**Background**

Factories with overhead plug-in busway feed each machine from a fusible bus plug switch: a box that plugs onto the duct and holds a three-pole switch and three fuses. We need one for machines of up to 15 hp. Operators work it from the floor with a hooked pole. Electricians open it to change fuses, and move it when the machine moves.

**Goals**

- Carry 30 A at 480 V, three-phase, 60 Hz, on a supply with 10 kA of fault current.
- Open and close at a speed that the operator's hand does not set. Open contacts stand at least 12 mm apart.
- Need no more than 100 N at the pole, and survive 150 N.
- Keep the cover shut unless the switch is off, and the switch off while the cover is open. One padlock with a 7 mm shackle locks both.
- With the switch off and the cover open, a 12 mm finger reaches nothing live.

**Constraints**

- Duct: housing 220 mm high and 54 mm deep, with a ¼ in or M6 bolt at its lower edge. Three bars, 6.35 mm thick and 48 mm apart, with front edges 25 mm behind the housing's face. The plug must be earthed to the housing before it touches a bar.
- Fuses: class H or R, 30 A 600 V, 20.6 × 127 mm.
- Load wires: 14 to 6 AWG, through 1 in or 1¼ in conduit (35 or 44 mm holes). UL 98 asks for 50.8 mm between terminals and the wall they face. Wire terminals of different phases are at least 25.4 mm apart.
- Size: at most 500 mm along the duct, 250 mm across it and 170 mm out from its face, without the padlock. Mass at most 8 kg.
- Indoors and dry, IP20 when hung.
- 3,000 a year. A mid-priced product: cost matters, but not ahead of safety.

# The design

**What the duct, the fuse and the pole fix**

The bars set a 48 mm pitch for the whole current path. The fuse sets 127 mm of length and the wires another 50.8 mm. The pole can only pull down, so the handle needs an eye on each side of its axle, one for each direction.

The worst mechanical case is a welded contact. The operator pulls 150 N at 100 mm, which is 15 N·m, and the switch's own spring adds to it.

**Poles in line, mechanism on top**

Each pole runs straight from stab through switch and fuse to lug. Fuses laid across the box would take 2 × 48 + 20.6 = 117 mm of length instead of 127 mm. That saves 10 mm and makes the copper of one phase cross another.

The mechanism needs a plate 166 mm long. In a bay of its own it would stretch the plug from 442 mm to about 608 mm, past the limit of 500 mm. It therefore sits on a bridge above the blades, in a box of 430 × 190 × 110 mm.

A handle on a side wall could share the blades' axis and would be simpler to connect. But hub, handle and screw stand 34 mm proud, and a centred box leaves only (250 − 190) / 2 = 30 mm at each side. The handle goes on the cover, and the mechanism has to turn its motion through a right angle.

**Copper, and springs that grip it**

Each stab is a U of 1.52 mm phosphor bronze, silver plated, whose flared mouth catches a bar about 4 mm off centre. It is riveted to a link of 14 × 1.9 mm copper. The link is narrowest at its screw holes: (14 − 5.5) × 1.9 = 16 mm², or 1.9 A/mm².

At the link's other end sits a jaw with two 0.76 mm bronze leaves. A copper blade of 12 × 2.28 mm swings into it, and each leaf is bent 0.65 mm inside the blade's face. A 40 N wave spring presses the blade on its support at the pivot. The support also carries the first fuse clip, and the second clip sits on the tang of the load lug.

At 40° open, the blade's lower edge is 13.4 mm from the jaw's tips. On the way its tip passes through the notches of five steel plates, which draw in and split the arc.

**A snap that the hand cannot slow**

Blades driven straight by the handle would move as slowly as the operator pulls. A compression spring on a guide rod does the work instead. The handle turns 90°. After 30° of lost motion its driver pushes a rocker, and the rocker's crank pin squeezes the spring to 262 N at dead centre. Past that point the spring throws the rocker ahead of the driver.

If the rocker were fixed to the blades' drive, the blades would creep out during the 27° before dead centre. So the rocker's striker runs free for 39° in a slot of a second lever, the thrower. On opening it strikes 12° past centre, and on closing 6° past. At the opening blow the spring gives 230 N × 21.9 mm = 5.0 N·m. We estimate the drag at 2.4 N·m with greased contacts and 4.1 N·m with dry ones.

The thrower's fork makes the right-angled turn. It straddles a bail of 7.9 mm rod that swings about the blades' axis. The thrower turns 21° at 61 mm radius and moves the rod 22 mm, which at 32 mm radius is the 40° that the blades need. A crossbar of GPO-3 laminate ties the three blades to the bail. Polyurethane rings stop it at both ends.

**What stays live, and who can reach it**

Opening the blades kills the fuses, but stabs, links and jaws stay live. A fibre shield covers the links and turns a tongue up into the back of each arc chute. A moulded wall with a 6 mm slot for the blade closes the front.

The driver has a toe that runs 1.5 mm under the bridge and passes its window only within about 8° of off. That holds the cover shut. With welded contacts the rocker stops 60 − 39 = 21° short of off, so the handle stops there too and the cover stays locked. With the cover open, a sprung pin rises 5 mm and blocks the rocker. A hasp on the bridge stands through the cover beside the handle, and one padlock joins the two.

**Sheet, mouldings and strip at 3,000 a year**

- Box and cover are 1.52 mm DC01, punched or laser cut, folded, welded at the corners and powder coated. The next gauge, 1.9 mm, adds 0.38 mm over 0.32 m², about 1 kg, and breaks the 8 kg limit. The hanger is spot welded to the box before coating. Screws hold in collars drawn from the sheet.
- Hanger, foot, handle and the mechanism's plates are laser cut, and bent where they need it, so they need no dies. Bridge, thrower, rocker and driver are S355, with larger bend radii where they are bent.
- The three insulators are compression moulded in BMC with 1° of draft. Their troughs, ribs and seats for brass inserts come out of one moulding.
- Contacts, clips and links are needed by the thousand and are stamped from strip.
- Shouldered rivets are cold headed. Stepped pins and bushes are turned.

Fuses, hinges, buffers, wave springs, inserts, retaining clips and screws are bought.

**Putting it together**

1. Screw the stab block into the box, which has its hanger welded on.
2. Rivet stabs and jaws to the links, and blades to their supports. Lay the links on the switch base, and screw supports and line clips to it.
3. Slide the chassis with its bail around that base, then add the crossbar and the arc chutes, whose screws also hold the links.
4. Lower this switch into the box. The bail is still free and swings aside for the screw beneath it. Screw the links to the stab block, then add the shield, the load base and the earth lug.
5. Build the snap mechanism on the bridge and screw the bridge to the chassis.
6. Fit the fuses. Build the handle on the cover, connect the cover's earth wire and hang the cover. The foot follows at the duct, once the hook hangs.

**Check against the brief**

- 30 A: to be tested for temperature rise.
- 480 V: not shown. Air gaps and creepage paths must be worked out against UL 98, then proved by a voltage test.
- 15 hp: the motor draws about 21 A. Making and breaking its starting current is to be tested.
- 10 kA: to be tested. The fuses clear the fault; the switch does not trip.
- Speed independent of the hand: to be tested. The spring throws the blades by itself as long as their drag stays below its torque. With dry contacts that margin is only 5.0 to 4.1 on opening, so the snap needs an endurance test. On closing the spring gives 254 N × 11.4 mm = 2.9 N·m at the blow and 4.6 N·m at the end, in the jaws. The drag at both points must be worked out before release.
- Open gap of 12 mm: met, 13.4 mm.
- 100 N at the pole: to be tested. The spring alone asks 5.9 N·m / 0.1 m = 59 N, and we estimate 75 N with friction.
- 150 N: to be tested on the whole drive. A stop lug takes 15 N·m / 45 mm = 333 N. At its top that bends the root to about 200 MPa, against 235 MPa yield. With a welded contact, the push across the chassis bends its thin sides to a similar stress. DC01 is sure of only 140 MPa, so the chassis is S235 too.
- Interlocks and padlock: met; the holes are 8 mm. There is no release for an inspector who wants to look inside with the switch on.
- 12 mm finger: to be tested. We estimate at least 2.5 mm to anything live.
- Duct: missed. Hook, back and foot in one rigid piece, 220.7 mm high inside, could not swing on past the housing's diagonal, √(220² + 54²) = 226.5 mm. The foot is therefore a separate plate, screwed under the hanger once the hook hangs. The hook leaves a housing 54 mm deep only 0.7 mm of play, and rivet heads would stand 2.4 mm out into it, so the hanger is spot welded to the box. It has no guide flange, which would need an opening in the housing's face. The swing itself is not solved. About the housing's rear edge, the top stab would reach its bar about 6 mm too high, and its mouth catches only about 4 mm. The hook's play must be worked out so that the stabs meet the bars in the swing.
- Earth before bars: not shown. The hook's bare face meets the housing first, but its new play must also keep it touching throughout the swing.
- Fuses: met, 20.6 × 127 mm.
- Wires and conduit: met. The lugs are bored 7.2 mm, both knockout sizes are there, and 56 mm is left to the end wall.
- Wire terminals 25.4 mm apart: met, 48 − 17.5 = 30.5 mm. The fuse clips, spread by their fuses, come to about 25 mm and must be measured if the approval counts them as terminals.
- Size: met, 442 mm along, 229 mm across and 148 mm out.
- Mass: met as drawn, 7.28 of 8 kg. That leaves 0.72 kg for the duct interlock and the handle's spring.
- IP20: met on the duct, which covers the large openings in the back. Other gaps are at most 6.6 mm wide, and the limit is 12.5 mm. There is no gasket.
- Cost: not costed.

Two dangers remain, and both must go before release. Nothing ties the switch to the duct, so the operator must turn it off before plugging or unplugging. An interlock with the duct must let the plug on or off only while the blades are open; any drag it puts on them comes off the snap's margin. The handle has no spring of its own and can be left short of its stop, within its lost motion. A welded switch, 21° short of off, then looks no different from an open one. An over-centre spring must take the handle on to its stop, and adds to the 75 N at the pole.

Three things are not in the model yet: the hook's new play, the duct interlock and the handle's over-centre spring.



design.py (build123d, millimetres) builds the pieces and their assembly, and ends with product, the parts list, where each made piece names the folder of its shop programs. Its other words: bodies: what moves as one, the first standing still; joins: how the copies of a body hold; joints: a tree, each at 0 in the pose drawn; after: joints that move first; holds_by: the pair that keeps a setting, or hand, or load; stops: copies that meet at the end of a range; followers: pushed along until they touch; springs: their two ends; order: each copy with the way it comes from, and how far; show: about six seconds of the product at work; stands: false if it is held, hung or bolted down; mounted: what a wall, door or bench holds; comes_out: pulls right out; pushed: stays until it is moved on; bends: pressed aside as the other moves; part_of: the larger machine; yearly: how many are made in a year; spec: the ratings, loads, sizes and flows of such a product; tools: tool points with their payload; harnesses: wires and cables with their ends, holds and runs, cut to length. Part 1 of 2:

FILE: design.py
"""Fusible bus plug: 30 A, 480 V, three poles, worked by a handle on the cover."""

from math import atan2, cos, degrees, dist, radians, sin

from build123d import *


# Sizes are in the box's frame: x from the stab end, y across from the middle, z from the back to the cover.
G16, G14, G12, G10 = 1.52, 1.9, 2.66, 3.42  # sheet gauges
S355_BEND = {G12: 4, G10: 6.5}  # inner radii by the gauge
DRAFT = 1
M4_CLEAR, M5_CLEAR, RIVET_HOLE = 4.5, 5.5, 4.1
WAVE, WAVE_SPRING = 0.5, 2  # fitted heights of DIN 137 washers and wave springs, drawn as plain rings
PLAY, END_PLAY, JOURNAL_PLAY = 0.2, 0.4, 0.06
ROLLED = 1  # the height of a bush's rolled rim

# Box and cover
LENGTH, WIDTH, DEPTH = 430, 190, 110
RELIEF, SEAM, COLLAR = 3.8, 0.2, 1.3
STAB_X, WINDOW = 77, (55, 150)
PORT, PORT_D = (27.5, -20), 22
STAY_X, STAY_Y, STAY_D = 407, (72.5, 84.5), 6.6
KNOCKOUT_X, KNOCKOUT_Z = 392, 33
KNOCKOUTS = [(44, 75, 90), (35, 90, 84)]  # for 1 1/4 in and 1 in conduit: diameter, a slit's arc, and the turn from slit to slit
FIX_Y = 28.5
SWITCH_FIXINGS = [(154, 20), (196, 20), (235, -FIX_Y), (235, FIX_Y)]
LOAD_FIXINGS = [(348, -FIX_Y), (348, FIX_Y)]
SPARE_FIXINGS = [(x, y) for x in (279, 300, 359) for y in (-FIX_Y, FIX_Y)]  # for other fuse sizes
BLOCK_FIXINGS = [(STAB_X, -86), (STAB_X, 86)]
EARTH, BOND = (263, -64), (27.5, -66)
M5_FIXINGS = [*SWITCH_FIXINGS, *LOAD_FIXINGS, *SPARE_FIXINGS, EARTH]
RIM, RIM_GAP = 14.5, 2.1
COVER_TOP = DEPTH + G16
COVER_SIZE = (LENGTH + 2 * (RIM_GAP + G16), WIDTH + 2 * (RIM_GAP + G16))
CATCH_X, CATCH_Z, CATCH_SLOT = 279, 101.5, 6.2
BOSS_D, BOSS_H = 10, 2  # under the cover screw
CLINCH_HOLE, STUD_HOLE = {4: 5.4, 5: 6.4}, 5
COVER_STUD = (24, 45)
HINGE_X, HINGE_Z, HINGE_YS, HINGE_W, LEAF = -RIM_GAP - 1.5 * G16, 92, (-55, 55), 40, 32
HINGE_SCREW_YS, HINGE_SCREW_Z = [y + s for y in HINGE_YS for s in (-11, 11)], 66
COVER_SWING = 187

# Hanger
HANGER_X, HANGER_W, HANGER_SPAN = 126, 38, 226
HOOK, HOOK_LIP, FOOT, BOLT_HOLE = 60, 17, 65, 6.6  # for a 1/4 in or M6 bolt
FOOT_TAB, FOOT_SCREWS = 19, [(-11, -11), (11, -11)]  # in front of the duct's face

# Current path
PITCH = 48
POLES = (-PITCH, 0, PITCH)
DECK, FLOOR = 15, 6  # the face that the live parts lie on; the insulators' floor
BAR_W, BAR_T, STRAP_W = 14, 1.9, 18
BAR_TOP = DECK + BAR_T
STAB_W, STAB_T, STAB_ROOT, STAB_REACH, STAB_GAP, STAB_FLARE = 16, 1.52, 18, 46, 0.8, 8  # grips a 6.35 busbar
LINK_SCREWS = (STAB_X - 21, STAB_X + 21)
PIVOT_X, PIVOT_Z, PIVOT_EYE, THROW = 186, 33, 9, 40
BLADE_L, BLADE_W, BLADE_T = 52, 12, 2.28
LEAF_T, JAW_X, JAW_W, JAW_BITE = 0.76, PIVOT_X - 45, 14, 0.65  # 14 N a leaf
CHUTE_X, SUPPORT_X = PIVOT_X - 68, PIVOT_X + 26  # their screws
PIP_D, LINK_PIP, SUPPORT_PIP = 3, (JAW_X - 11, 0), (PIVOT_X + 15, 4.5)  # they set jaw and blade in line
FAN, FAN_R = (14, 20, 26, 32, 38), 52  # arc plates: angles and the radius of the notch's centre
PLATE_W, TAB, TAB_X, CHEEK_T, NOTCH = 15, 8, 6, 1.5, 5.5
GUARD_X, GUARD_T, GUARD_TOP = JAW_X + 8.5, 3.5, 42  # the slotted wall before each jaw
FUSE_L, FERRULE_D, FERRULE_L = 127, 20.6, 12.7  # class H or R, 30 A 600 V
CLIP_W, CLIP_FOOT, CLIP_AXIS, CLIP_BITE, CLIP_SET = 14, 19.8, 17, 0.6, 8.5
LINE_CLIP = 238  # leaves 56 between lugs and end wall, where UL 98 asks 50.8 for 6 AWG
LOAD_CLIP = LINE_CLIP + FUSE_L - 2 * CLIP_SET
LUG_L, LUG_W, LUG_H, TANG, WIRE_Z, WIRE_D, SET_X = 24.5, 17.5, 18, 3.2, 7, 7.2, 18  # 14 to 6 AWG
LUG_PROFILE = [(-8, 0), (LUG_L, 0), (LUG_L, LUG_H), (11.5, LUG_H), (11.5, TANG), (-8, TANG)]
LOAD_DECK = BAR_TOP - TANG  # the load clip sits on its lug's tang, level with the line clip
INSERT, INSERT_SEAT = (3.475, 3.55, 8), (3.45, 3.53, 8.5)  # tapered: two radii and the length; the insert's knurl bites deeper
SHIELD_Z, SHIELD_SCREWS = 23.5, [(0, -PITCH / 2), (0, PITCH / 2)]
TROUGH, RIB, RIB_TOP, LEDGE = 21, 3, 22.5, 16.5
BASE_Z = G16 + G14
SWITCH_INSERTS = (CHUTE_X, SUPPORT_X, LINE_CLIP)

# Bail and snap mechanism
# Pivots, slots and sliding faces are assembled with lithium grease; jaws, blades and their pivots with contact grease.
ROD, BAIL_R, BAIL_Y, BAIL_BEND, BAIL_END, BAIL_FLAT = 7.938, 32, 70, 12, 8, 16
ROD_U, ROD_V = BAIL_R * sin(radians(THROW / 2)), BAIL_R * cos(radians(THROW / 2))  # the rod, along and above a blade
CROSSBAR_T, CROSSBAR_SCREW, CROSSBAR_SLOT = 3.2, PITCH / 2, (4.7, BLADE_W + 0.15, 1.2)
LEG_Y, LEG_W, BRIDGE_Z = 75, 64, 85.5
BUFFER_D, BUFFER_L, BUFFER_R, BUFFER_SET = 22, 10, 27, 0.3  # the toggle spring presses the bail in by the last
BRIDGE_SCREWS = [(x, y) for x in (-20, 20) for y in (-85, 85)]
AXLE = (PIVOT_X, 0)  # of thrower, rocker and handle
TURN, ROCK, SWING = 90, 60, 21  # handle, rocker and thrower: each runs free of the next by the difference
OVERRUN = 3  # of rocker and thrower, while the buffers give
STRIKER_R, FORK_R, FORK_W, FORK_SLOT, FORK_DEPTH = 30, 61, 25, 9.8, 33
CRANK, ANCHOR = 55, 110  # the spring's two pivots, from the axle
CRANK_ANGLE = 177  # the striker meets the thrower 12 degrees past dead centre on opening, 6 on closing
BRIDGE_TOP, AXLE_D, AXLE_COLLAR, BUSH_L = BRIDGE_Z + G12, 10, 1.2, 8
THROWER_TOP = BRIDGE_TOP + G10
BUSH_Z = THROWER_TOP + PLAY + AXLE_COLLAR
ROCKER_Z = BUSH_Z + ROLLED
SPRING_Z, SPRING_D, SPRING_WIRE, SPRING_COILS, SPRING_FREE = ROCKER_Z + G12 + 1 + G14 / 2, 16.1, 2.4, 9.5, 54  # 262 N at dead centre
POST_D, NECK, SEAT, SHOULDER, GUIDE_ROD_L = 12.7, 5, 1.6, 12, 80
FINGER_R, FINGER_W, TOE_R, TOE_GAP, TOE_FREE = 24, 16, 42, 1.5, 6  # the toe is free for so many degrees from off, where the handle has forced the blades out
EAR_ANGLE = degrees(atan2(FINGER_W / 2, FINGER_R)) + (TURN - ROCK) / 2 + 0.5  # the handle meets its stops before it bears on the buffers

# Lock pin. The shut cover holds it down; with the cover open its body stands in the rocker's way.
LOCK_R, LOCK_ANGLE, LOCK_D, LOCK_STEM, LOCK_TAIL, LOCK_RISE = 30, 5, 11, 4, 5, 5
LOCK_TOP, LOCK_BODY, CUP_L, CUP_FLOOR = ROCKER_Z - 1, 12, 17, 2
LOCK_SPRING_D, LOCK_WIRE, LOCK_COILS, LOCK_FREE = 9, 0.7, 5, 22
CUP_Z = BRIDGE_Z - CUP_L
LOCK_SPRING_L = LOCK_TOP - LOCK_BODY - CUP_Z - CUP_FLOOR

# Handle
JOURNAL, FLATS, HUB_H, UPSET = 20, 10, 24, 0.8
TENON = G12 - 0.3  # the screw clamps the handle on the hub's shoulders
HUB_SCREW, HUB_WASHER = 12, 1.2
HANDLE_R, HANDLE_W, STOP_LUG = 100, 26, (30, 60)
HASP_X, HASP_W, HASP_GAP, PADLOCK_Z, PADLOCK_D = 75, 22, 3, 126, 8  # along the handle at off
HASP_Y = HANDLE_W / 2 + 2 * G12 + HASP_GAP
HASP_ROOT = HASP_Y + G12 + S355_BEND[G12]
HANDLE_Z = COVER_TOP + G12 + HUB_H
DRIVER_Z = DEPTH - ROLLED
HUB_L, HUB_TAP = HANDLE_Z - DRIVER_Z, HUB_SCREW + 3

# Pins as (diameter, length) from the face that they seat on; the tail beyond it is riveted
E_CLIPS = {4: (9, 0.7), 5: (11, 0.7), 7: (14, 0.9)}  # DIN 6799, by the groove: outside and thickness
AXLE_STEPS = [(12.7, G10 + PLAY), (22.225, AXLE_COLLAR), (AXLE_D - JOURNAL_PLAY, BUSH_L + PLAY), (7, 0.95), (AXLE_D - JOURNAL_PLAY, 1.7)]
AXLE_TAIL, PIN_TAIL = (8, G12), (6, G12)
BAIL_RIVET_STEPS, BAIL_RIVET_TAIL = [(8, LEG_Y + G14 + END_PLAY - BAIL_Y - 0.2 * ROD), (11.112, 2)], (5, 0.4 * ROD)
BUFFER_PIN_STEPS, BUFFER_PIN_TAIL = [(8, BUFFER_L), (11.112, 2)], (6, G14)
PIVOT_RIVET_STEPS, PIVOT_RIVET_TAIL = [(6.35, BLADE_T + WAVE_SPRING), (11.112, 1.5)], (4.5, BAR_T)
STRIKER_STEPS = [(11.112, ROCKER_Z - THROWER_TOP - END_PLAY), (ROD, G10)]
CRANK_PIN_STEPS = [(11.112, 1), (6, G14 + PLAY), (5, 0.75), (6, 1.5)]
POST_STEPS = [(POST_D, SPRING_Z - 1.25 - BRIDGE_TOP), (NECK, 2.5), (POST_D, 8)]
# Bushes as bore, body and tail
HUB_BUSH = (JOURNAL, (28.575, HUB_H - WAVE_SPRING), (24, G12 + G16))
ROCKER_BUSH = (AXLE_D, (15.875, BUSH_L - G12 - ROLLED), (13, G12))
CUP = (LOCK_D + PLAY, (17.462, CUP_L), (14, G12))

ON_FLOOR = (Align.CENTER, Align.CENTER, Align.MIN)
HANGING = (Align.CENTER, Align.CENTER, Align.MAX)


def polar(r, angle):
    return r * cos(radians(angle)), r * sin(radians(angle))


CRANK_PIN = Vector(AXLE) + polar(CRANK, CRANK_ANGLE - ROCK / 2)
POST = Vector(AXLE) - (ANCHOR, 0)
STRUT = (POST - CRANK_PIN).normalized()
STRUT_ANGLE = degrees(atan2(STRUT.Y, STRUT.X))
SPRING_L = dist(POST, CRANK_PIN) - SHOULDER - SEAT - POST_D / 2
LOCK = Vector(AXLE) + polar(LOCK_R, LOCK_ANGLE)
BUFFER = Vector(polar(BUFFER_R, 90 - THROW / 2)) + polar((ROD + BUFFER_D) / 2 - BUFFER_SET, -THROW / 2)  # x and z from the pivot
AT_OFF = Rot(0, 0, -TURN / 2)  # the handle


def strip(corners, t, radii=None):
    """The section of a bent strip, from the corners of its middle line; inner radii of one thickness unless given."""
    with BuildSketch() as section:
        for side in (Side.LEFT, Side.RIGHT):
            with BuildLine():
                FilletPolyline(*corners, radius=[r + t / 2 for r in radii or [t] * (len(corners) - 2)])
                offset(amount=t / 2, side=side)
            make_face()
    return section.sketch


def both_leaves(corners):
    return [(-x, y) for x, y in reversed(corners)] + corners


def flange(a, b, t, height, lip=0, radius=None):
    """A flange bent up to the right of the edge a-b of a plate on z = 0, with an outward lip if given; inner radii of one thickness unless given."""
    along, radius = Vector(b) - Vector(a), radius or t
    wall = radius + t / 2
    top = [(wall, height - t / 2), (radius + lip, height - t / 2)] if lip else [(wall, height)]
    with BuildPart() as part:
        with BuildSketch(Plane(Vector(a), x_dir=along.cross(Vector(0, 0, 1)), z_dir=-along)):
            add(strip([(-1, t / 2), (wall, t / 2), *top], t, [radius] * len(top)))
        extrude(amount=-along.length)
    return part.part


def tray(length, width, depth):
    """A folded tray; the long walls overlap the end walls, and the corners are welded."""
    with BuildPart() as part:
        Box(length, width, depth, align=ON_FLOOR)
        fillet(part.edges().group_by(Axis.Z)[0], 2 * G16)
        with Locations((0, 0, G16)):
            room = Box(length - 2 * G16, width - 2 * G16, depth, align=ON_FLOOR, mode=Mode.PRIVATE)
        add(room.fillet(G16, room.edges().group_by(Axis.Z)[0]), mode=Mode.SUBTRACT)
        with GridLocations(length, width, 2, 2):
            Box(2 * RELIEF, 2 * RELIEF, 2 * RELIEF, mode=Mode.SUBTRACT)
        with GridLocations(length, width - 2 * G16 - SEAM, 2, 2):
            Box(2 * G16, SEAM, depth, align=ON_FLOOR, mode=Mode.SUBTRACT)
    return part.part


def with_tail(steps, tail, riveted=True):
    """A pin's steps and where they begin: its tail, below z = 0, is upset to a head 1.5 d across, or still straight."""
    d, grip = tail
    below = [(1.5 * d, d / 4), tail] if riveted else [(d, grip + 1.5**2 * d / 4)]
    return below + steps, -sum(length for _, length in below)


def turned(steps, z=0):
    """A stepped pin that rises from z."""
    corners = [(0, z)]
    for d, length in steps:
        corners += [(d / 2, z), (d / 2, z + length)]
        z += length
    with BuildPart() as part:
        with BuildSketch(Plane.XZ):
            Polygon(*corners, (0, z), align=None)
        revolve(axis=Axis.Z)
    return part.part


def bush(bore, body, tail, riveted=True, floor=0):
    """Its tail, below z = 0, is rolled out to a rim, or still straight."""
    d, grip = tail
    below = [(d + 2.5, ROLLED), tail] if riveted else [(d, grip + ROLLED * ((d + 2.5) ** 2 - bore**2) / (d**2 - bore**2))]
    with BuildPart() as part:
        add(turned([*below, body], -sum(length for _, length in below)))
        with Locations((0, 0, body[1] - floor)):
            Cylinder(bore / 2, 2 * body[1] + grip, align=HANGING, mode=Mode.SUBTRACT)
    return part.part


def arc_slot(r, middle, half_angle, width):
    with BuildSketch() as slot:
        with BuildLine(mode=Mode.PRIVATE):
            path = CenterArc((0, 0), r, middle - half_angle, 2 * half_angle)
        SlotArc(path, width)
    return slot.sketch


def sector(r, start, end):
    with BuildSketch() as piece:
        with BuildLine():
            rim = CenterArc((0, 0), r, start, end - start)
            Polyline(rim @ 1, (0, 0), rim @ 0)
        make_face()
    return piece.sketch


# Enclosure


def knockout_slit(d, arc):
    return arc_slot((d - G16) / 2, 45, arc / 2, G16)


def make_box():
    end_wall = Plane((0, 0, HINGE_SCREW_Z), x_dir=(0, 1, 0), z_dir=(1, 0, 0))
    knockouts = [Plane((LENGTH, 0, KNOCKOUT_Z), (0, 1, 0), (-1, 0, 0)), Plane((KNOCKOUT_X, -WIDTH / 2, KNOCKOUT_Z), (1, 0, 0), (0, 1, 0))]
    with BuildPart() as box:
        with Locations((LENGTH / 2, 0)):
            add(tray(LENGTH, WIDTH, DEPTH))
        with BuildSketch():
            with Locations((STAB_X, 0)):
                Rectangle(*WINDOW)
            with Locations(PORT):
                Circle(PORT_D / 2)
            with Locations(BOND):
                Circle(STUD_HOLE / 2)
            with Locations([(STAY_X, -y) for y in STAY_Y]):
                Circle(STAY_D / 2)
            with Locations((STAY_X, sum(STAY_Y) / 2)):
                SlotCenterToCenter(STAY_Y[1] - STAY_Y[0], STAY_D, rotation=90)
        extrude(amount=G16, mode=Mode.SUBTRACT)
        # The cover screw's boss; its flank leads the cover's rim over it
        for z, mode in ((0, Mode.ADD), (-G16, Mode.SUBTRACT)):
            with Locations(Plane.XZ.offset(WIDTH / 2 + z)), Locations((CATCH_X, CATCH_Z)):
                Cone(BOSS_D / 2 + BOSS_H, BOSS_D / 2, BOSS_H, align=ON_FLOOR, mode=mode)
        with BuildSketch(Plane.XZ.offset(WIDTH / 2 + BOSS_H)), Locations((CATCH_X, CATCH_Z)):
            Circle(CLINCH_HOLE[5] / 2)
        extrude(amount=-G16, mode=Mode.SUBTRACT)
        # Tapped collars
        for plane, places, d in ((Plane.XY, M5_FIXINGS, 5), (Plane.XY, BLOCK_FIXINGS, 4), (end_wall, [(y, 0) for y in HINGE_SCREW_YS], 4)):
            with Locations(plane), Locations(places):
                Cylinder((d + G16) / 2, G16 + COLLAR, align=ON_FLOOR)
                Cylinder(d / 2, G16 + COLLAR, align=ON_FLOOR, mode=Mode.SUBTRACT)
        # Knockouts: the disc hangs on one tab of 3.7, the ring on four of 4; slit, not sheared and pressed back
        with BuildSketch(*knockouts):
            for d, arc, turn in KNOCKOUTS:
                with PolarLocations(0, 4, angular_range=4 * turn):
                    add(knockout_slit(d, arc))
        extrude(amount=G16, mode=Mode.SUBTRACT)
    return box.part


def make_cover():
    """Its outer face lies on z = 0, so y runs the other way than in the box."""
    with BuildPart() as cover:
        with Locations((LENGTH / 2, 0)):
            add(tray(*COVER_SIZE, RIM))
        with BuildSketch():
            with Locations(AXLE):
                Circle((HUB_BUSH[2][0] + PLAY) / 2)
            with Locations(Pos(AXLE) * AT_OFF.inverse() * Pos(HASP_X + 1, HASP_Y)):
                RectangleRounded(HASP_W + 6, G12 + 6, 2)  # for the hasp
            with Locations((COVER_STUD[0], -COVER_STUD[1])):
                Circle(STUD_HOLE / 2)
        extrude(amount=G16, mode=Mode.SUBTRACT)
        # The slot slides out from under the loosened cover screw
        with BuildSketch(Plane.XZ.offset(-COVER_SIZE[1] / 2)):
            SlotCenterPoint((CATCH_X, RIM), (CATCH_X, COVER_TOP - CATCH_Z), CATCH_SLOT)
        extrude(amount=G16, mode=Mode.SUBTRACT)
    return cover.part


def make_hanger():
    """Its back lies on z = 0. The hook goes over the duct; the lower end turns away from the duct and carries the foot.
    It is welded to the box and earths the plug: the faces that meet duct and foot are left bare, and the hook meets the duct before the stabs meet the bars."""
    side, low, t = HANGER_SPAN / 2 - G12 / 2, HANGER_SPAN / 2 - 1.5 * G12, G12 / 2
    with BuildPart() as hanger:
        with BuildSketch(Plane.YZ):
            add(strip([(-low, -FOOT_TAB), (-low, t), (side, t), (side, HOOK - t), (HANGER_SPAN / 2 - HOOK_LIP, HOOK - t)], G12))
        extrude(amount=HANGER_W / 2, both=True)
        with BuildSketch(Plane.XZ.offset(HANGER_SPAN / 2)):
            with Locations(FOOT_SCREWS):
                Circle(2)  # M4
        extrude(amount=-2 * G12, mode=Mode.SUBTRACT)
    return hanger.part


def make_foot():
    """Screwed under the hanger once the hook hangs, and bolted to the duct; y runs in under the duct."""
    with BuildPart() as foot:
        with BuildSketch():
            with Locations((0, (FOOT - FOOT_TAB) / 2)):
                Rectangle(HANGER_W, FOOT + FOOT_TAB)
            with Locations((0, 15)):
                SlotOverall(24, BOLT_HOLE, mode=Mode.SUBTRACT)
            with Locations((-9, 29)):
                SlotOverall(14, BOLT_HOLE, rotation=90, mode=Mode.SUBTRACT)
            with Locations((0, 48)):
                Circle(BOLT_HOLE / 2, mode=Mode.SUBTRACT)
            with Locations(FOOT_SCREWS):
                Circle(M4_CLEAR / 2, mode=Mode.SUBTRACT)
        extrude(amount=G12)
    return foot.part


def make_fixed_leaf():
    with BuildPart() as leaf:
        with BuildSketch(Plane.XZ):
            Circle(4)
            with Locations((-HINGE_X, 0)):
                Rectangle(G16, LEAF, align=Align.MAX)
        extrude(amount=HINGE_W / 2, both=True)
        Box(9, HINGE_W / 2 + 2 * PLAY, 9, mode=Mode.SUBTRACT)
        Cylinder(2, HINGE_W, rotation=(90, 0, 0))
        with Locations(Plane.YZ), Locations([(y - HINGE_YS[0], HINGE_SCREW_Z - HINGE_Z) for y in HINGE_SCREW_YS[:2]]):
            Hole(M4_CLEAR / 2)
    return leaf.part


def make_moving_leaf():
    with BuildPart() as leaf:
        Cylinder(4, HINGE_W / 2, rotation=(90, 0, 0))
        Box(G16, HINGE_W / 2, 5, align=ON_FLOOR)
        with Locations((0, 0, 4.5)):
            Box(G16, HINGE_W, 12, align=ON_FLOOR)
        Cylinder(2.05, HINGE_W, rotation=(90, 0, 0), mode=Mode.SUBTRACT)
    return leaf.part




def stab_pockets():
    """The pocket and slot of each stab, the creepage grooves, and the room for the box's collars."""
    with BuildPart() as pockets:
        with BuildSketch():
            with GridLocations(0, PITCH, 1, 3):
                RectangleRounded(28, 21, 1.5)
            with GridLocations(0, PITCH, 1, 2):
                RectangleRounded(28, 13, 1.5)
            with GridLocations(0, 136, 1, 2):
                RectangleRounded(28, 9, 1.5)
        extrude(amount=9, taper=DRAFT)
        with BuildSketch(), GridLocations(0, PITCH, 1, 3):
            RectangleRounded(STAB_W + 2, STAB_ROOT + 1.5, 1)
        extrude(amount=DECK - G16, taper=DRAFT)
        with Locations([(0, y) for _, y in BLOCK_FIXINGS]):
            Cylinder(3.2, COLLAR + 0.5, align=ON_FLOOR)
    return pockets.part


def make_stab_block():
    with BuildPart() as block:
        with BuildSketch():
            RectangleRounded(66, 164, 4)
            RectangleRounded(20, 183, 4)
        extrude(amount=FLOOR, taper=DRAFT)
        with BuildSketch(Plane.XY.offset(FLOOR)):
            RectangleRounded(63, 154, 3)
        extrude(amount=DECK - G16 - FLOOR, taper=DRAFT)
        # Ribs part the links and carry the shield
        with BuildSketch(Plane.XY.offset(DECK - G16)):
            with GridLocations(0, PITCH, 1, 4):
                Rectangle(60, RIB)
            with Locations((-29.5, 0)):
                Rectangle(RIB, 3 * PITCH + RIB)
        extrude(amount=SHIELD_Z - DECK, taper=DRAFT)
        with Locations([(x, y, SHIELD_Z - G16) for x, y in SHIELD_SCREWS]):
            Cone(4.7, 4.5, SHIELD_Z - DECK, align=HANGING)
            Hole(1.45, 9.5)
        add(stab_pockets(), mode=Mode.SUBTRACT)
        with Locations([(0, y) for _, y in BLOCK_FIXINGS]):
            Hole(M4_CLEAR / 2)
        with Locations([(x - STAB_X, y, DECK - G16) for x in LINK_SCREWS for y in POLES]):
            Cone(*INSERT_SEAT, align=HANGING, mode=Mode.SUBTRACT)
    return block.part


def troughs(start, end, floor_start, foot, deck, inserts, fixings, closed_end):
    """A base with a walled trough for each pole, and in it a close seat that keeps the parts in line; foot is the height that it stands at."""
    outer = TROUGH + 2 * RIB
    with BuildPart() as base:
        with BuildSketch(), Locations(((start + end) / 2, 0)), GridLocations(0, PITCH, 1, 3):
            RectangleRounded(end - start, outer, 2)
        extrude(amount=RIB_TOP - foot, taper=DRAFT)
        with BuildSketch(), Locations(((floor_start + end - RIB) / 2, 0)):
            Rectangle(end - RIB - floor_start, 2 * PITCH)
        extrude(amount=FLOOR, taper=DRAFT)
        reach = end - RIB if closed_end else end + RIB
        for top, bottom, width, inset in ((RIB_TOP, LEDGE, TROUGH, 0), (LEDGE, deck, STRAP_W + 0.25, 1)):
            with BuildSketch(Plane.XY.offset(top - foot)), Locations(((start - RIB + reach) / 2, 0)), GridLocations(0, PITCH, 1, 3):
                Rectangle(reach - start + RIB - inset, width)
            extrude(amount=bottom - top, taper=DRAFT, mode=Mode.SUBTRACT)
        with Locations([(x, y, deck - foot) for x in inserts for y in POLES]):
            Cone(*INSERT_SEAT, align=HANGING, mode=Mode.SUBTRACT)
        with Locations(fixings):
            Hole(M5_CLEAR / 2)
    return base.part


def make_switch_base():
    deck = Plane.XY.offset(DECK - BASE_Z)
    with BuildPart() as base:
        add(troughs(CHUTE_X - 7, LINE_CLIP + 11, CHUTE_X + 18, BASE_Z, DECK, SWITCH_INSERTS, SWITCH_FIXINGS, True))
        # A wall shuts the front of each arc chute to fingers, but for the blade's slot
        with BuildSketch(deck), Locations((GUARD_X + GUARD_T / 2, 0)), GridLocations(0, PITCH, 1, 3):
            Rectangle(GUARD_T, TROUGH + RIB)
        extrude(amount=GUARD_TOP - DECK, taper=DRAFT)
        with BuildSketch(Plane.XY.offset(GUARD_TOP - BASE_Z)), Locations((GUARD_X + GUARD_T / 2, 0)), GridLocations(0, PITCH, 1, 3):
            Rectangle(2 * GUARD_T, NOTCH + 0.5)
        extrude(amount=DECK + 5 - GUARD_TOP, taper=DRAFT, mode=Mode.SUBTRACT)
        with BuildSketch(deck), Locations(LINK_PIP, SUPPORT_PIP), GridLocations(0, PITCH, 1, 3):
            Circle(PIP_D / 2)
        extrude(amount=LEDGE - DECK, taper=DRAFT)
        # Room for the jaw's rivet, and a creepage groove between jaw and pivot
        with BuildSketch(deck):
            with Locations((JAW_X, 0)), GridLocations(0, PITCH, 1, 3):
                Circle(4)
            with Locations((PIVOT_X - 18, 0)), GridLocations(0, PITCH, 1, 3):
                RectangleRounded(14, STRAP_W - 1, 2)
        extrude(amount=BASE_Z + FLOOR - DECK, taper=DRAFT, mode=Mode.SUBTRACT)
    return base.part


def collar_pockets():
    with BuildPart() as pockets, Locations(LOAD_FIXINGS + SPARE_FIXINGS[-2:]):
        Cylinder(3.8, COLLAR + 0.5, align=ON_FLOOR)
    return pockets.part


def make_load_base():
    with BuildPart() as base:
        add(troughs(LOAD_CLIP - 15, LOAD_CLIP + LUG_L + 2, LOAD_CLIP - 12, G16, LOAD_DECK, [LOAD_CLIP], LOAD_FIXINGS, False))
        add(collar_pockets(), mode=Mode.SUBTRACT)
    return base.part


def make_shield():
    """Covers the links, which stay live when the switch is off; a tongue turns up inside each arc chute and shuts its back to fingers."""
    tongue, half = CHUTE_X - STAB_X + 1, PLATE_W / 2 - 1
    with BuildPart() as shield:
        with BuildSketch() as outline:
            with Locations((3.5, 0)):
                Rectangle(71, 152)
            with GridLocations(0, PITCH, 1, 3):
                Rectangle(tongue, 2 * half, align=(Align.MIN, Align.CENTER))
            fillet(outline.vertices().filter_by_position(Axis.X, -tongue, tongue - 1), 1)
            with Locations(SHIELD_SCREWS):
                Circle(2, mode=Mode.SUBTRACT)
        extrude(amount=CHEEK_T)
        with GridLocations(0, PITCH, 1, 3):
            add(flange((tongue, -half), (tongue, half), CHEEK_T, GUARD_TOP + 2 - SHIELD_Z))
    return shield.part




def make_stab():
    """Two sprung leaves with flared tips, silver plated."""
    t, reach = STAB_T / 2, DECK + STAB_REACH
    with BuildPart() as stab:
        with BuildSketch(Plane.YZ):
            add(strip(both_leaves([(STAB_ROOT / 2 - t, t), (STAB_GAP / 2 + t - 0.25, reach - 11), (STAB_FLARE, reach)]), STAB_T, [2 * STAB_T] * 4))
        extrude(amount=STAB_W / 2, both=True)
        Cylinder(RIVET_HOLE / 2, STAB_T, align=ON_FLOOR, mode=Mode.SUBTRACT)
    return stab.part


def make_line_link():
    start, end = LINK_SCREWS[0] - 6, JAW_X + JAW_W / 2
    with BuildPart() as link:
        with BuildSketch():
            with Locations(((start + end) / 2, 0)):
                RectangleRounded(end - start, BAR_W, 2)
            with Locations([(x, 0) for x in (*LINK_SCREWS, CHUTE_X)]):
                Circle(M5_CLEAR / 2, mode=Mode.SUBTRACT)
            with Locations((STAB_X, 0), (JAW_X, 0)):
                Circle(RIVET_HOLE / 2, mode=Mode.SUBTRACT)
            with Locations(LINK_PIP):
                Circle(PIP_D / 2 + 0.05, mode=Mode.SUBTRACT)
        extrude(amount=BAR_T)
    return link.part


def make_jaw():
    """Riveted on the link right under the contact. The leaves are their own spring, and the arc roots on their tips, beyond the contact."""
    t, grip = LEAF_T / 2, PIVOT_Z + 1 - BAR_TOP
    with BuildPart() as jaw:
        with BuildSketch(Plane.YZ):
            add(strip(both_leaves([(BAR_W / 2 - t, t), (BLADE_T / 2 - JAW_BITE + t - 0.1, grip), (2.6, grip + 5.5)]), LEAF_T, [2 * LEAF_T] * 4))
        extrude(amount=JAW_W / 2, both=True)
        Cylinder(RIVET_HOLE / 2, LEAF_T, align=ON_FLOOR, mode=Mode.SUBTRACT)
    return jaw.part


def make_blade():
    """It points to -x from its pivot."""
    with BuildPart() as blade:
        with BuildSketch(Plane.XZ):
            SlotCenterPoint(((BLADE_W / 2 - BLADE_L) / 2, 0), (0, 0), BLADE_W)
            Circle(PIVOT_EYE)
            Circle((PIVOT_RIVET_STEPS[0][0] + PLAY) / 2, mode=Mode.SUBTRACT)
        extrude(amount=BLADE_T / 2, both=True)
    return blade.part


def make_support():
    """Carries the blade's pivot on its ear and the line-side fuse clip on its foot."""
    root, end, rise = BAR_T - BLADE_T / 2, LINE_CLIP - PIVOT_X + 7, PIVOT_Z - DECK
    with BuildPart() as support:
        with BuildSketch():
            Polygon((-PIVOT_EYE, root), (PIVOT_EYE + 3, root), (PIVOT_EYE + 3, -STRAP_W / 2), (end, -STRAP_W / 2), (end, STRAP_W / 2), (-PIVOT_EYE, STRAP_W / 2), align=None)
            with Locations((SUPPORT_X - PIVOT_X, 0), (LINE_CLIP - PIVOT_X, 0)):
                Circle(M5_CLEAR / 2, mode=Mode.SUBTRACT)
            with Locations(Vector(SUPPORT_PIP) - (PIVOT_X, 0)):
                Circle(PIP_D / 2 + 0.05, mode=Mode.SUBTRACT)
        extrude(amount=BAR_T)
        add(flange((-PIVOT_EYE, root), (PIVOT_EYE, root), BAR_T, rise))
        with BuildSketch(Plane.XZ.offset(BLADE_T / 2)), Locations((0, rise)):
            Circle(PIVOT_EYE)
        extrude(amount=BAR_T)
        with Locations(Plane.XZ), Locations((0, rise)):
            Hole(PIVOT_RIVET_TAIL[0] / 2 + 0.05)
    return support.part


def make_fuse_clip():
    """For a 20.6 ferrule, with an end stop."""
    t = LEAF_T / 2
    bulge = Vector((FERRULE_D / 2 + t - CLIP_BITE) / cos(radians(30)), CLIP_AXIS)
    neck, mouth = bulge + polar(10, -120), bulge + polar(7, 120)
    corners = [(CLIP_FOOT / 2 - t, t), *[(p.X, p.Y) for p in (neck, bulge, mouth, mouth + polar(5, 65))]]
    with BuildPart() as clip:
        with BuildSketch(Plane.YZ):
            add(strip(both_leaves(corners), LEAF_T, [2 * LEAF_T, 8, *[2 * LEAF_T] * 4, 8, 2 * LEAF_T]))
        extrude(amount=CLIP_W / 2, both=True)
        with BuildSketch(Plane.XZ):
            add(strip([(0, t), (CLIP_SET + 1.2 + t, t), (CLIP_SET + 1.2 + t, 12)], LEAF_T, [3 * LEAF_T]))
        extrude(amount=4, both=True)
        Cylinder(M5_CLEAR / 2, LEAF_T, align=ON_FLOOR, mode=Mode.SUBTRACT)
    return clip.part


def make_fuse():
    """Without the class R groove in one ferrule"""
    return turned([(FERRULE_D, FERRULE_L), (19, FUSE_L - 2 * FERRULE_L), (FERRULE_D, FERRULE_L)])


def make_lug():
    """The thread runs out into the wire's bore, which is wide enough for the screw's point to come down to its floor."""
    with BuildPart() as lug:
        with BuildSketch(Plane.XZ) as profile:
            Polygon(*LUG_PROFILE, align=None)
            fillet(profile.vertices(), 0.5)
        extrude(amount=LUG_W / 2, both=True)
        Hole(M5_CLEAR / 2)
        with Locations(Plane.YZ), Locations((0, WIRE_Z)):
            Hole(WIRE_D / 2)
        with Locations((SET_X, 0, LUG_H)):
            Hole(3, LUG_H - WIRE_Z)  # M6
    return lug.part


def make_arc_plate(staked=True):
    """The notch opens toward -x; the tabs are spread over the cheeks."""
    through = PLATE_W + 2 * CHEEK_T
    with BuildPart() as plate:
        with BuildSketch():
            with Locations((1.5, 0)):
                RectangleRounded(21, PLATE_W, 1)
            with Locations((TAB_X, 0)):
                Rectangle(TAB, through)
                with GridLocations(0, through + 1, 1, 2):
                    Rectangle(TAB + 1.2 if staked else TAB, 1)
                if not staked:
                    Rectangle(TAB, through + 2 * (TAB + 1.2) / TAB)
            SlotCenterPoint((-6, 0), (0, 0), NOTCH, mode=Mode.SUBTRACT)
        extrude(amount=G16 / 2, both=True)
    return plate.part


def plate_places():
    """The plates of a chute about the pivot: a fan round the blade's tip, and one that is screwed down as its foot."""
    return [Rot(0, 180 + a, 0) * Pos(FAN_R, 0, 0) for a in FAN] + [Pos(CHUTE_X - PIVOT_X, 0, BAR_TOP + G16 / 2 - PIVOT_Z)]


def make_cheek():
    foot, front = DECK - PIVOT_Z, GUARD_X - 0.5 - PIVOT_X
    with BuildPart() as cheek:
        with BuildSketch(Plane.XZ) as outline:
            Polygon((-69, foot), (front, foot), (front, 10), (-30, 14), (-30, 42), (-46, 46), (-58, 36), (-69, 16), align=None)
            fillet(outline.vertices(), 2)
        extrude(amount=CHEEK_T / 2, both=True)
        with Locations(plate_places()), Locations((TAB_X, 0)):
            Box(TAB + 0.1, CHEEK_T, G16 + 0.1, mode=Mode.SUBTRACT)
    return cheek.part


# Mechanism and handle


def make_crossbar():
    """x runs across the poles, y up from the blades' middle line. Only its lobes reach down to the rims of the base's troughs."""
    with BuildPart() as crossbar:
        with BuildSketch() as outline:
            with Locations((0, 3.5)):
                Rectangle(2 * PITCH + 14, 15)
            with GridLocations(PITCH, 0, 3, 1):
                Rectangle(14, 21)
            with GridLocations(2 * CROSSBAR_SCREW, 0, 2, 1):
                Rectangle(20, ROD_V + 6, align=(Align.CENTER, Align.MIN))
            fillet(outline.vertices(), 2.5)
            with GridLocations(PITCH, 0, 3, 1):
                RectangleRounded(*CROSSBAR_SLOT, mode=Mode.SUBTRACT)
            with Locations((-CROSSBAR_SCREW, ROD_V), (CROSSBAR_SCREW, ROD_V)):
                Circle(M4_CLEAR / 2, mode=Mode.SUBTRACT)
        extrude(amount=CROSSBAR_T)
    return crossbar.part


def make_bail():
    """A U of rod with flattened eyes; it pivots about y."""
    flat_end = BAIL_FLAT - BAIL_END
    round_from = flat_end + 1.2 * ROD
    with BuildPart() as bail:
        with BuildLine(Plane.YZ):
            FilletPolyline((-BAIL_Y, round_from), (-BAIL_Y, BAIL_R), (BAIL_Y, BAIL_R), (BAIL_Y, round_from), radius=BAIL_BEND)
        with BuildSketch(Plane((0, -BAIL_Y, round_from))):
            Circle(ROD / 2)
        sweep()
        for y in (-BAIL_Y, BAIL_Y):
            with BuildSketch(Plane((0, y, flat_end))):
                Rectangle(1.96 * ROD, 0.4 * ROD)
            with BuildSketch(Plane((0, y, round_from))):
                Circle(ROD / 2)
            loft()
            with Locations((0, y, flat_end)):
                Box(1.96 * ROD, 0.4 * ROD, BAIL_FLAT, align=HANGING)
        with Locations(Plane.XZ):
            Hole(BAIL_RIVET_TAIL[0] / 2 + 0.05)
        with Locations([Location((0, s * CROSSBAR_SCREW, BAIL_R), (0, 90 + THROW / 2, 0)) for s in (-1, 1)]):
            Hole(2, ROD)  # M4
    return bail.part


def make_chassis():
    """A channel under the switch base; its sides carry bail, buffers and bridge, and spread toward the floor against the driver's push.
    The earth lug's screw bonds it, and that lug lies between a side and an ear, so it can't turn."""
    edge, top, low = LEG_Y - G14, BRIDGE_Z - G16, 11
    start, left, right, end, far = 136, PIVOT_X - LEG_W / 2, PIVOT_X + LEG_W / 2, 245, EARTH[0] + LUG_L
    tongue = 2 * EARTH[1] + edge
    with BuildPart() as chassis:
        with BuildSketch():
            Polygon((start, -edge), (far, -edge), (far, tongue), (end, tongue), (end, edge), (start, edge), align=None)
            with Locations(*SWITCH_FIXINGS, EARTH):
                Circle(3.6, mode=Mode.SUBTRACT)
        extrude(amount=G14)
        add(flange((start, -edge), (far, -edge), G14, top, lip=17.5))
        add(flange((end, edge), (start, edge), G14, top, lip=17.5))
        with BuildSketch(Plane.XZ):
            Polygon((start, low), (left, top - 8), (left, top), (start, top), align=None)
            Polygon((end, low), (far, low), (far, top), (right, top), (right, top - 8), align=None)
        extrude(amount=WIDTH / 2, both=True, mode=Mode.SUBTRACT)
        add(flange((far, tongue), (EARTH[0] + 11, tongue), G14, low))
        with Locations(Plane.XZ), Locations((PIVOT_X, PIVOT_Z - G16)):
            Hole((BAIL_RIVET_STEPS[0][0] + PLAY) / 2)
            with Locations((-BUFFER.X, BUFFER.Y), (BUFFER.X, BUFFER.Y)):
                Hole(BUFFER_PIN_TAIL[0] / 2 + 0.05)
        with Locations([(PIVOT_X + x, y) for x, y in BRIDGE_SCREWS]):
            Hole(CLINCH_HOLE[4] / 2)
    return chassis.part


def make_bridge():
    """About the axle. The driver's toe leaves its slot only near off. The hasp stands out through the cover, so one padlock holds handle and cover."""
    leg, hasp = LEG_W / 2, [(HASP_X + s * HASP_W / 2, -HASP_ROOT) for s in (1, -1)]
    outer, inner = [(AT_OFF * Pos(x + margin, y)).position for (x, y), margin in zip(hasp, (4, -3))]
    right = [(outer.X, -92), (outer.X, outer.Y), (inner.X, inner.Y), (40, inner.Y + 40 - inner.X), (40, 66), (leg, 74), (leg, 92)]
    left = [(-leg, 92), (-leg, 70), (-50, 45), (-50, 22), (-ANCHOR - 12, 13)]
    with BuildPart() as bridge:
        with BuildSketch() as outline:
            Polygon(*right, *left, *[(x, -y) for x, y in reversed(left)], align=None)
            fillet(outline.vertices(), 2.5)
            add(arc_slot(FORK_R - 2.5, 90, SWING / 2 + OVERRUN + 11.5, 12.5), mode=Mode.SUBTRACT)
            add(arc_slot(FINGER_R + 4, -90, TURN / 2 + 16, 11), mode=Mode.SUBTRACT)
            with Locations(AT_OFF * Rot(0, 0, TOE_FREE / 2 - 90) * Pos(TOE_R - 7, 0)):
                RectangleRounded(19, FINGER_W + TOE_R * radians(TOE_FREE) + 2 * TOE_GAP, 1.5, mode=Mode.SUBTRACT)
            with Locations((0, 0), (-ANCHOR, 0)):
                Circle(AXLE_TAIL[0] / 2 + 0.05, mode=Mode.SUBTRACT)
            with Locations(polar(LOCK_R, LOCK_ANGLE)):
                Circle(CUP[2][0] / 2 + 0.05, mode=Mode.SUBTRACT)
            with Locations(BRIDGE_SCREWS):
                Circle(M4_CLEAR / 2, mode=Mode.SUBTRACT)
        extrude(amount=G12)
        with Locations(AT_OFF):
            add(flange(*hasp, G12, PADLOCK_Z + 9 - BRIDGE_Z, radius=S355_BEND[G12]))
            with Locations(Plane.XZ), Locations((HASP_X, PADLOCK_Z - BRIDGE_Z)):
                Hole(PADLOCK_D / 2)
    return bridge.part


def make_thrower():
    """Its top lies on z = 0. The fork straddles the bail; the striker runs free in the slot until the spring is past dead centre."""
    root, play = FORK_R - G10 / 2 - S355_BEND[G10], 0.3
    with BuildPart() as thrower:
        with BuildSketch() as outline:
            Polygon(*both_leaves([(11, -14), (23, 24), (23, 36), (FORK_W / 2, 50), (FORK_W / 2, root)]), align=None)
            fillet(outline.vertices().filter_by_position(Axis.Y, -15, root - 1), 5)
            add(arc_slot(STRIKER_R, 90, (ROCK - SWING) / 2 - degrees(play / STRIKER_R), ROD + 2 * play), mode=Mode.SUBTRACT)
            Circle((AXLE_STEPS[0][0] + PLAY) / 2, mode=Mode.SUBTRACT)
        extrude(amount=G10)
        add(flange((FORK_W / 2, root), (-FORK_W / 2, root), G10, FORK_DEPTH, radius=S355_BEND[G10]))
        with BuildSketch(Plane.XZ.offset(-FORK_R)):
            SlotCenterPoint((0, FORK_DEPTH), (0, THROWER_TOP - PIVOT_Z - BAIL_R - 1), FORK_SLOT)
        extrude(amount=G10, both=True, mode=Mode.SUBTRACT)
    return thrower.part


def make_rocker():
    """Striker toward +y, crank toward -x, two ears for the driver's finger toward -y, and toward +x a wing that the lock pin bars at off."""
    left, right = -90 - EAR_ANGLE, -90 + EAR_ANGLE
    pins = [polar(STRIKER_R, 90), polar(CRANK, CRANK_ANGLE)]
    with BuildPart() as rocker:
        with BuildSketch() as outline:
            Circle(17)
            add(sector(33, left - 28, left))
            add(sector(33, right, right + 18))
            add(sector(LOCK_R - LOCK_STEM / 2 - 0.7, right, ROCK / 2 + LOCK_ANGLE - 10.5))
            fillet(outline.vertices(), 1)
            for pin in pins:
                SlotCenterPoint(Vector(pin) / 2, pin, 17)
            Circle(ROCKER_BUSH[2][0] / 2 + 0.05, mode=Mode.SUBTRACT)
            with Locations(pins):
                Circle(PIN_TAIL[0] / 2 + 0.05, mode=Mode.SUBTRACT)
        extrude(amount=G12)
    return rocker.part


def make_rocker_bush(riveted=True):
    """The toggle spring pushes within its length."""
    return bush(*ROCKER_BUSH, riveted)


def make_axle(riveted=True):
    """The thrower turns under its collar, the rocker above it."""
    return turned(*with_tail(AXLE_STEPS, AXLE_TAIL, riveted))


def make_bail_rivet(riveted=True):
    return turned(*with_tail(BAIL_RIVET_STEPS, BAIL_RIVET_TAIL, riveted))


def make_buffer_pin(riveted=True):
    return turned(*with_tail(BUFFER_PIN_STEPS, BUFFER_PIN_TAIL, riveted))


def make_pivot_rivet(riveted=True):
    """Its shoulder sets the wave spring that presses the blade on its support."""
    return turned(*with_tail(PIVOT_RIVET_STEPS, PIVOT_RIVET_TAIL, riveted))


def make_striker(riveted=True):
    return turned(*with_tail(STRIKER_STEPS, PIN_TAIL, riveted))


def make_crank_pin(riveted=True):
    return turned(*with_tail(CRANK_PIN_STEPS, PIN_TAIL, riveted))


def make_post(riveted=True):
    """The guide rod's fork runs on its neck, and the spring's seat rocks on its body."""
    return turned(*with_tail(POST_STEPS, AXLE_TAIL, riveted))


def make_guide_rod():
    with BuildPart() as rod:
        with BuildSketch():
            Circle(8)
            Rectangle(SHOULDER, 16, align=(Align.MIN, Align.CENTER))
            Rectangle(GUIDE_ROD_L, SPRING_D - 2 * SPRING_WIRE - 1.2, align=(Align.MIN, Align.CENTER))
            SlotCenterPoint((GUIDE_ROD_L, 0), (ANCHOR - CRANK - 2, 0), NECK + 1, mode=Mode.SUBTRACT)
            Circle((CRANK_PIN_STEPS[1][0] + PLAY) / 2, mode=Mode.SUBTRACT)
        extrude(amount=G14 / 2, both=True)
    return rod.part


def make_lock_cup(riveted=True):
    with BuildPart() as cup:
        add(bush(*CUP, riveted, CUP_FLOOR))
        Hole((LOCK_TAIL + PLAY) / 2)
    return cup.part


def make_lock_pin():
    """It stands on the top of its clip's groove: a tail for the spring, the body, and a stem that the rocker's wing passes."""
    tail = LOCK_TOP - LOCK_BODY - CUP_Z + LOCK_RISE
    return turned([(LOCK_TAIL, 1.25), (4, 0.75), (LOCK_TAIL, tail), (LOCK_D, LOCK_BODY), (LOCK_STEM, DEPTH - LOCK_TOP)], -2)


def tenon(over=0):
    """The hub's section between its flats, larger all round by over."""
    with BuildSketch() as section:
        Circle((JOURNAL - JOURNAL_PLAY) / 2 + over)
        Rectangle(2 * JOURNAL, FLATS + 2 * over, mode=Mode.INTERSECT)
    return section.sketch


def make_driver():
    """Its top lies on z = 0. The finger turns the rocker; the toe runs under the bridge and holds the cover shut."""
    root = FINGER_R - S355_BEND[G10]
    with BuildPart() as driver:
        with BuildSketch():
            Circle(root - 0.5)
            Rectangle(FINGER_W, root, align=(Align.CENTER, Align.MIN))
            add(tenon(0.05), mode=Mode.SUBTRACT)
        extrude(amount=G10)
        depth = DRIVER_Z - BRIDGE_Z + TOE_GAP + G10
        add(flange((FINGER_W / 2, root), (-FINGER_W / 2, root), G10, depth, lip=TOE_R - FINGER_R, radius=S355_BEND[G10]))
    return driver.part


def make_hub(riveted=True):
    """A tenon with two flats at each end carries the torque; the lower one is riveted over the driver."""
    with BuildPart() as hub:
        Cylinder((JOURNAL - JOURNAL_PLAY) / 2, HUB_L, align=ON_FLOOR)
        with BuildSketch(Plane.XY.offset(-G10)):
            add(tenon())
        extrude(amount=G10 + HUB_L + TENON)
        with BuildSketch(Plane.XY.offset(-G10)):
            add(tenon(UPSET if riveted else 0))
        extrude(amount=-UPSET if riveted else -UPSET * tenon(UPSET).area / tenon().area)
        with Locations((0, 0, HUB_L + TENON)):
            Cylinder(2.5, HUB_TAP, align=HANGING, mode=Mode.SUBTRACT)  # M5
    return hub.part


def make_hub_bush(riveted=True):
    """Riveted in bare seats of stop plate and cover. The hub washer presses the handle and driver on its ends, which bonds them."""
    return bush(*HUB_BUSH, riveted)


def make_handle():
    """Its top lies on z = 0. An eye at each end takes the pole's hook; the flange meets the stops and takes the padlock."""
    with BuildPart() as handle:
        with BuildSketch():
            SlotCenterToCenter(2 * HANDLE_R, HANDLE_W)
            with GridLocations(2 * HANDLE_R, 0, 2, 1):
                Circle(8, mode=Mode.SUBTRACT)
            add(tenon(0.05), mode=Mode.SUBTRACT)
        extrude(amount=G12)
        add(flange((HASP_X + HASP_W / 2, HANDLE_W / 2), (-STOP_LUG[1], HANDLE_W / 2), G12, 23))
        with Locations(Plane.XZ), Locations((HASP_X, HANDLE_Z + G12 - PADLOCK_Z)):
            Hole(PADLOCK_D / 2)
    return handle.part


def make_stop_plate():
    """Carries the hub's bush, a lug for off and one for on."""
    root, (near, far) = HANDLE_W / 2 + 4 * G12, STOP_LUG
    with BuildPart() as plate:
        with BuildSketch():
            Circle(20)
            Polygon((0, 0), (0, -20), (root, -26), (root, -far), (far - 15, -far), (far, 15 - far), (far, -root), (26, -root), (20, 0), align=None)
            Circle(HUB_BUSH[2][0] / 2 + 0.05, mode=Mode.SUBTRACT)
        extrude(amount=G12)
        add(flange((far, -root), (near, -root), G12, HUB_H))
        add(flange((root, -near), (root, -far), G12, HUB_H))
    return plate.part


# Standard parts


def pan_screw(d, length):
    head, high = {3.5: (6.6, 2.9), 4: (8, 3.1), 5: (9.5, 3.7)}[d]
    with BuildPart() as screw:
        Cylinder(head / 2, high, align=ON_FLOOR)
        fillet(screw.edges().sort_by(Axis.Z)[-1], 0.55 * high)
        Cylinder(d / 2, length, align=HANGING)
        with Locations((0, 0, high)), PolarLocations(0, 2, angular_range=180):
            Box(d, d / 5, high, mode=Mode.SUBTRACT)
    return screw.part


def rivet(d, grip):
    with BuildPart() as part:
        with BuildSketch(Plane.XZ):
            with BuildLine():
                Polyline((0.875 * d, 0), (d / 2, 0), (d / 2, -grip), (0.875 * d, -grip))
                TangentArc((0, -grip - 0.6 * d), (0.875 * d, -grip), tangent=(1, 0))
                Line((0, -grip - 0.6 * d), (0, 0.6 * d))
                TangentArc((0, 0.6 * d), (0.875 * d, 0), tangent=(1, 0))
            make_face()
        revolve(axis=Axis.Z)
    return part.part


def ring(bore, outer, high):
    with BuildPart() as part:
        Cylinder(outer / 2, high, align=ON_FLOOR)
        Hole(bore / 2)
    return part.part


def e_clip(groove):
    with BuildPart() as clip:
        add(ring(groove, *E_CLIPS[groove]))
        Box(2 * groove, 0.82 * groove, 4, align=(Align.MIN, Align.CENTER, Align.CENTER), mode=Mode.SUBTRACT)
    return clip.part


def threaded_insert():
    with BuildPart() as part:
        Cone(*INSERT, align=HANGING)
        Hole(2.5)
    return part.part


def clinch_nut(d):
    with BuildPart() as nut:
        Cylinder({4: 7.9, 5: 8.7}[d] / 2, 2, align=ON_FLOOR)
        Cylinder(CLINCH_HOLE[d] / 2, 0.9, align=HANGING)
        Hole(d / 2)
    return nut.part


def lock_nut():
    with BuildPart() as nut:
        with BuildSketch():
            RegularPolygon(4, 6, major_radius=False)
            Circle(2.5, mode=Mode.SUBTRACT)
        extrude(amount=4.7)
        with Locations((0, 0, 4.7)):
            add(ring(5, 7.5, 1.5))
    return nut.part


def set_screw():
    with BuildPart() as screw:
        Cylinder(3, 12, align=HANGING)
        chamfer(screw.edges().sort_by(Axis.Z)[0], 1)
        with BuildSketch():
            RegularPolygon(1.5, 6, major_radius=False)
        extrude(amount=-3, mode=Mode.SUBTRACT)
    return screw.part


HUNG = Location((0, 0, HANGER_SPAN / 2 + 3.1), (-90, 0, 0))  # the heads of the foot's screws reach down to 0
OVER = Rot(180, 0, 0)


def at(x, y, z, turn=0):
    return HUNG * Location((x, y, z), (0, 0, turn))


def point(x, y, z):
    return list(at(x, y, z).position)


def poles(x, z, turn=0):
    return [at(x, y, z, turn) for y in POLES]

# Each row of terminal screws: its place, the face that its inserts lie in, and the height of what it clamps
TERMINALS = [*[(x, DECK, BAR_TOP) for x in LINK_SCREWS], (CHUTE_X, DECK, BAR_TOP + G16), (SUPPORT_X, DECK, BAR_TOP),
             (LINE_CLIP, DECK, BAR_TOP + LEAF_T), (LOAD_CLIP, LOAD_DECK, BAR_TOP + LEAF_T)]
STAB_GRIP, JAW_GRIP = BAR_T + STAB_T, BAR_T + LEAF_T
SPRING_ROOT = CRANK_PIN + STRUT * SHOULDER + (0, 0, SPRING_Z)
SPRING_TIP = SPRING_ROOT + STRUT * SPRING_L
RING_T = 1  # the bonding wire's ring terminals

if __name__ == "__main__":
    pivot = at(PIVOT_X, 0, PIVOT_Z)
    crossbar = pivot * Rot(0, THROW, 0) * Plane((-ROD_U - ROD / 2, 0, 0), x_dir=(0, -1, 0), z_dir=(-1, 0, 0)).location
    rocker = at(*AXLE, ROCKER_Z, -ROCK / 2)
    lever = at(*AXLE, 0) * AT_OFF
    foot = at(HANGER_X, HANGER_SPAN / 2 - G12, 0) * Rot(-90, 0, 0)
    side_wall = at(CATCH_X, -WIDTH / 2, CATCH_Z) * Rot(90, 0, 0)
    pivots = [place * Rot(-90, 0, 0) for place in poles(PIVOT_X, PIVOT_Z)]
    buffers = [pivot * Pos(x, s * LEG_Y, BUFFER.Y) * Rot(s * 90, 0, 0) for s in (-1, 1) for x in (BUFFER.X, -BUFFER.X)]
    studs = [at(*BOND, 0), at(*COVER_STUD, COVER_TOP) * OVER]
    lugs = [*poles(LOAD_CLIP, LOAD_DECK), at(*EARTH, BASE_Z)]
    stab, link, jaw, blade, support = make_stab(), make_line_link(), make_jaw(), make_blade(), make_support()
    clip, fuse, lug, arc_plate, cheek = make_fuse_clip(), make_fuse(), make_lug(), make_arc_plate(), make_cheek()
    insert, wave, m5x10 = threaded_insert(), ring(5.3, 10, WAVE), pan_screw(5, 10)

    assembly = Compound(children=[
        at(0, 0, 0) * make_box(),  # Box-1
        at(HANGER_X, 0, 0) * OVER * make_hanger(),  # Hanger-1
        foot * make_foot(),  # Foot-1
        *[foot * Pos(x, y, G12) * pan_screw(4, 6) for x, y in FOOT_SCREWS],  # Foot screw
        side_wall * Pos(0, 0, BOSS_H - G16) * OVER * clinch_nut(5),  # Cover nut-1
        side_wall * Pos(0, 0, RIM_GAP + G16) * pan_screw(5, 10),  # Cover screw-1
        at(STAB_X, 0, G16) * make_stab_block(),  # Stab block-1
        *[at(x, y, G16 + FLOOR) * pan_screw(4, 8) for x, y in BLOCK_FIXINGS],  # Block screw
        at(STAB_X, 0, SHIELD_Z) * make_shield(),  # Shield-1
        *[at(STAB_X + x, y, SHIELD_Z + CHEEK_T) * pan_screw(3.5, 9.5) for x, y in SHIELD_SCREWS],  # Shield screw
        at(0, 0, G16) * make_chassis(),  # Chassis-1
        at(0, 0, BASE_Z) * make_switch_base(),  # Switch base-1
        *[at(x, y, BASE_Z + FLOOR) * pan_screw(5, 10) for x, y in SWITCH_FIXINGS],  # Base screw
        at(0, 0, G16) * make_load_base(),  # Load base-1
        *[at(x, y, G16 + FLOOR) * pan_screw(5, 8) for x, y in LOAD_FIXINGS],  # Load base screw
        *[place * insert for x, z, _ in TERMINALS for place in poles(x, z)],  # Insert
        *[place * wave for x, _, z in TERMINALS for place in poles(x, z)],  # Spring washer
        *[place * m5x10 for x, _, z in TERMINALS[:-1] for place in poles(x, z + WAVE)],  # Terminal screw
        *[place * OVER * stab for place in poles(STAB_X, DECK)],  # Stab
        *[place * rivet(4, STAB_GRIP) for place in poles(STAB_X, BAR_TOP)],  # Stab rivet
        *[place * link for place in poles(0, DECK)],  # Line link
        *[place * jaw for place in poles(JAW_X, BAR_TOP)],  # Jaw
        *[place * rivet(4, JAW_GRIP) for place in poles(JAW_X, BAR_TOP + LEAF_T)],  # Jaw rivet
        *[place * plate * arc_plate for place in poles(PIVOT_X, PIVOT_Z) for plate in plate_places()],  # Arc plate
        *[at(PIVOT_X, y + s * (PLATE_W + CHEEK_T) / 2, PIVOT_Z) * cheek for y in POLES for s in (-1, 1)],  # Cheek
        *[place * support for place in poles(PIVOT_X, DECK)],  # Support
        *[place * Rot(0, THROW, 0) * blade for place in poles(PIVOT_X, PIVOT_Z)],  # Blade
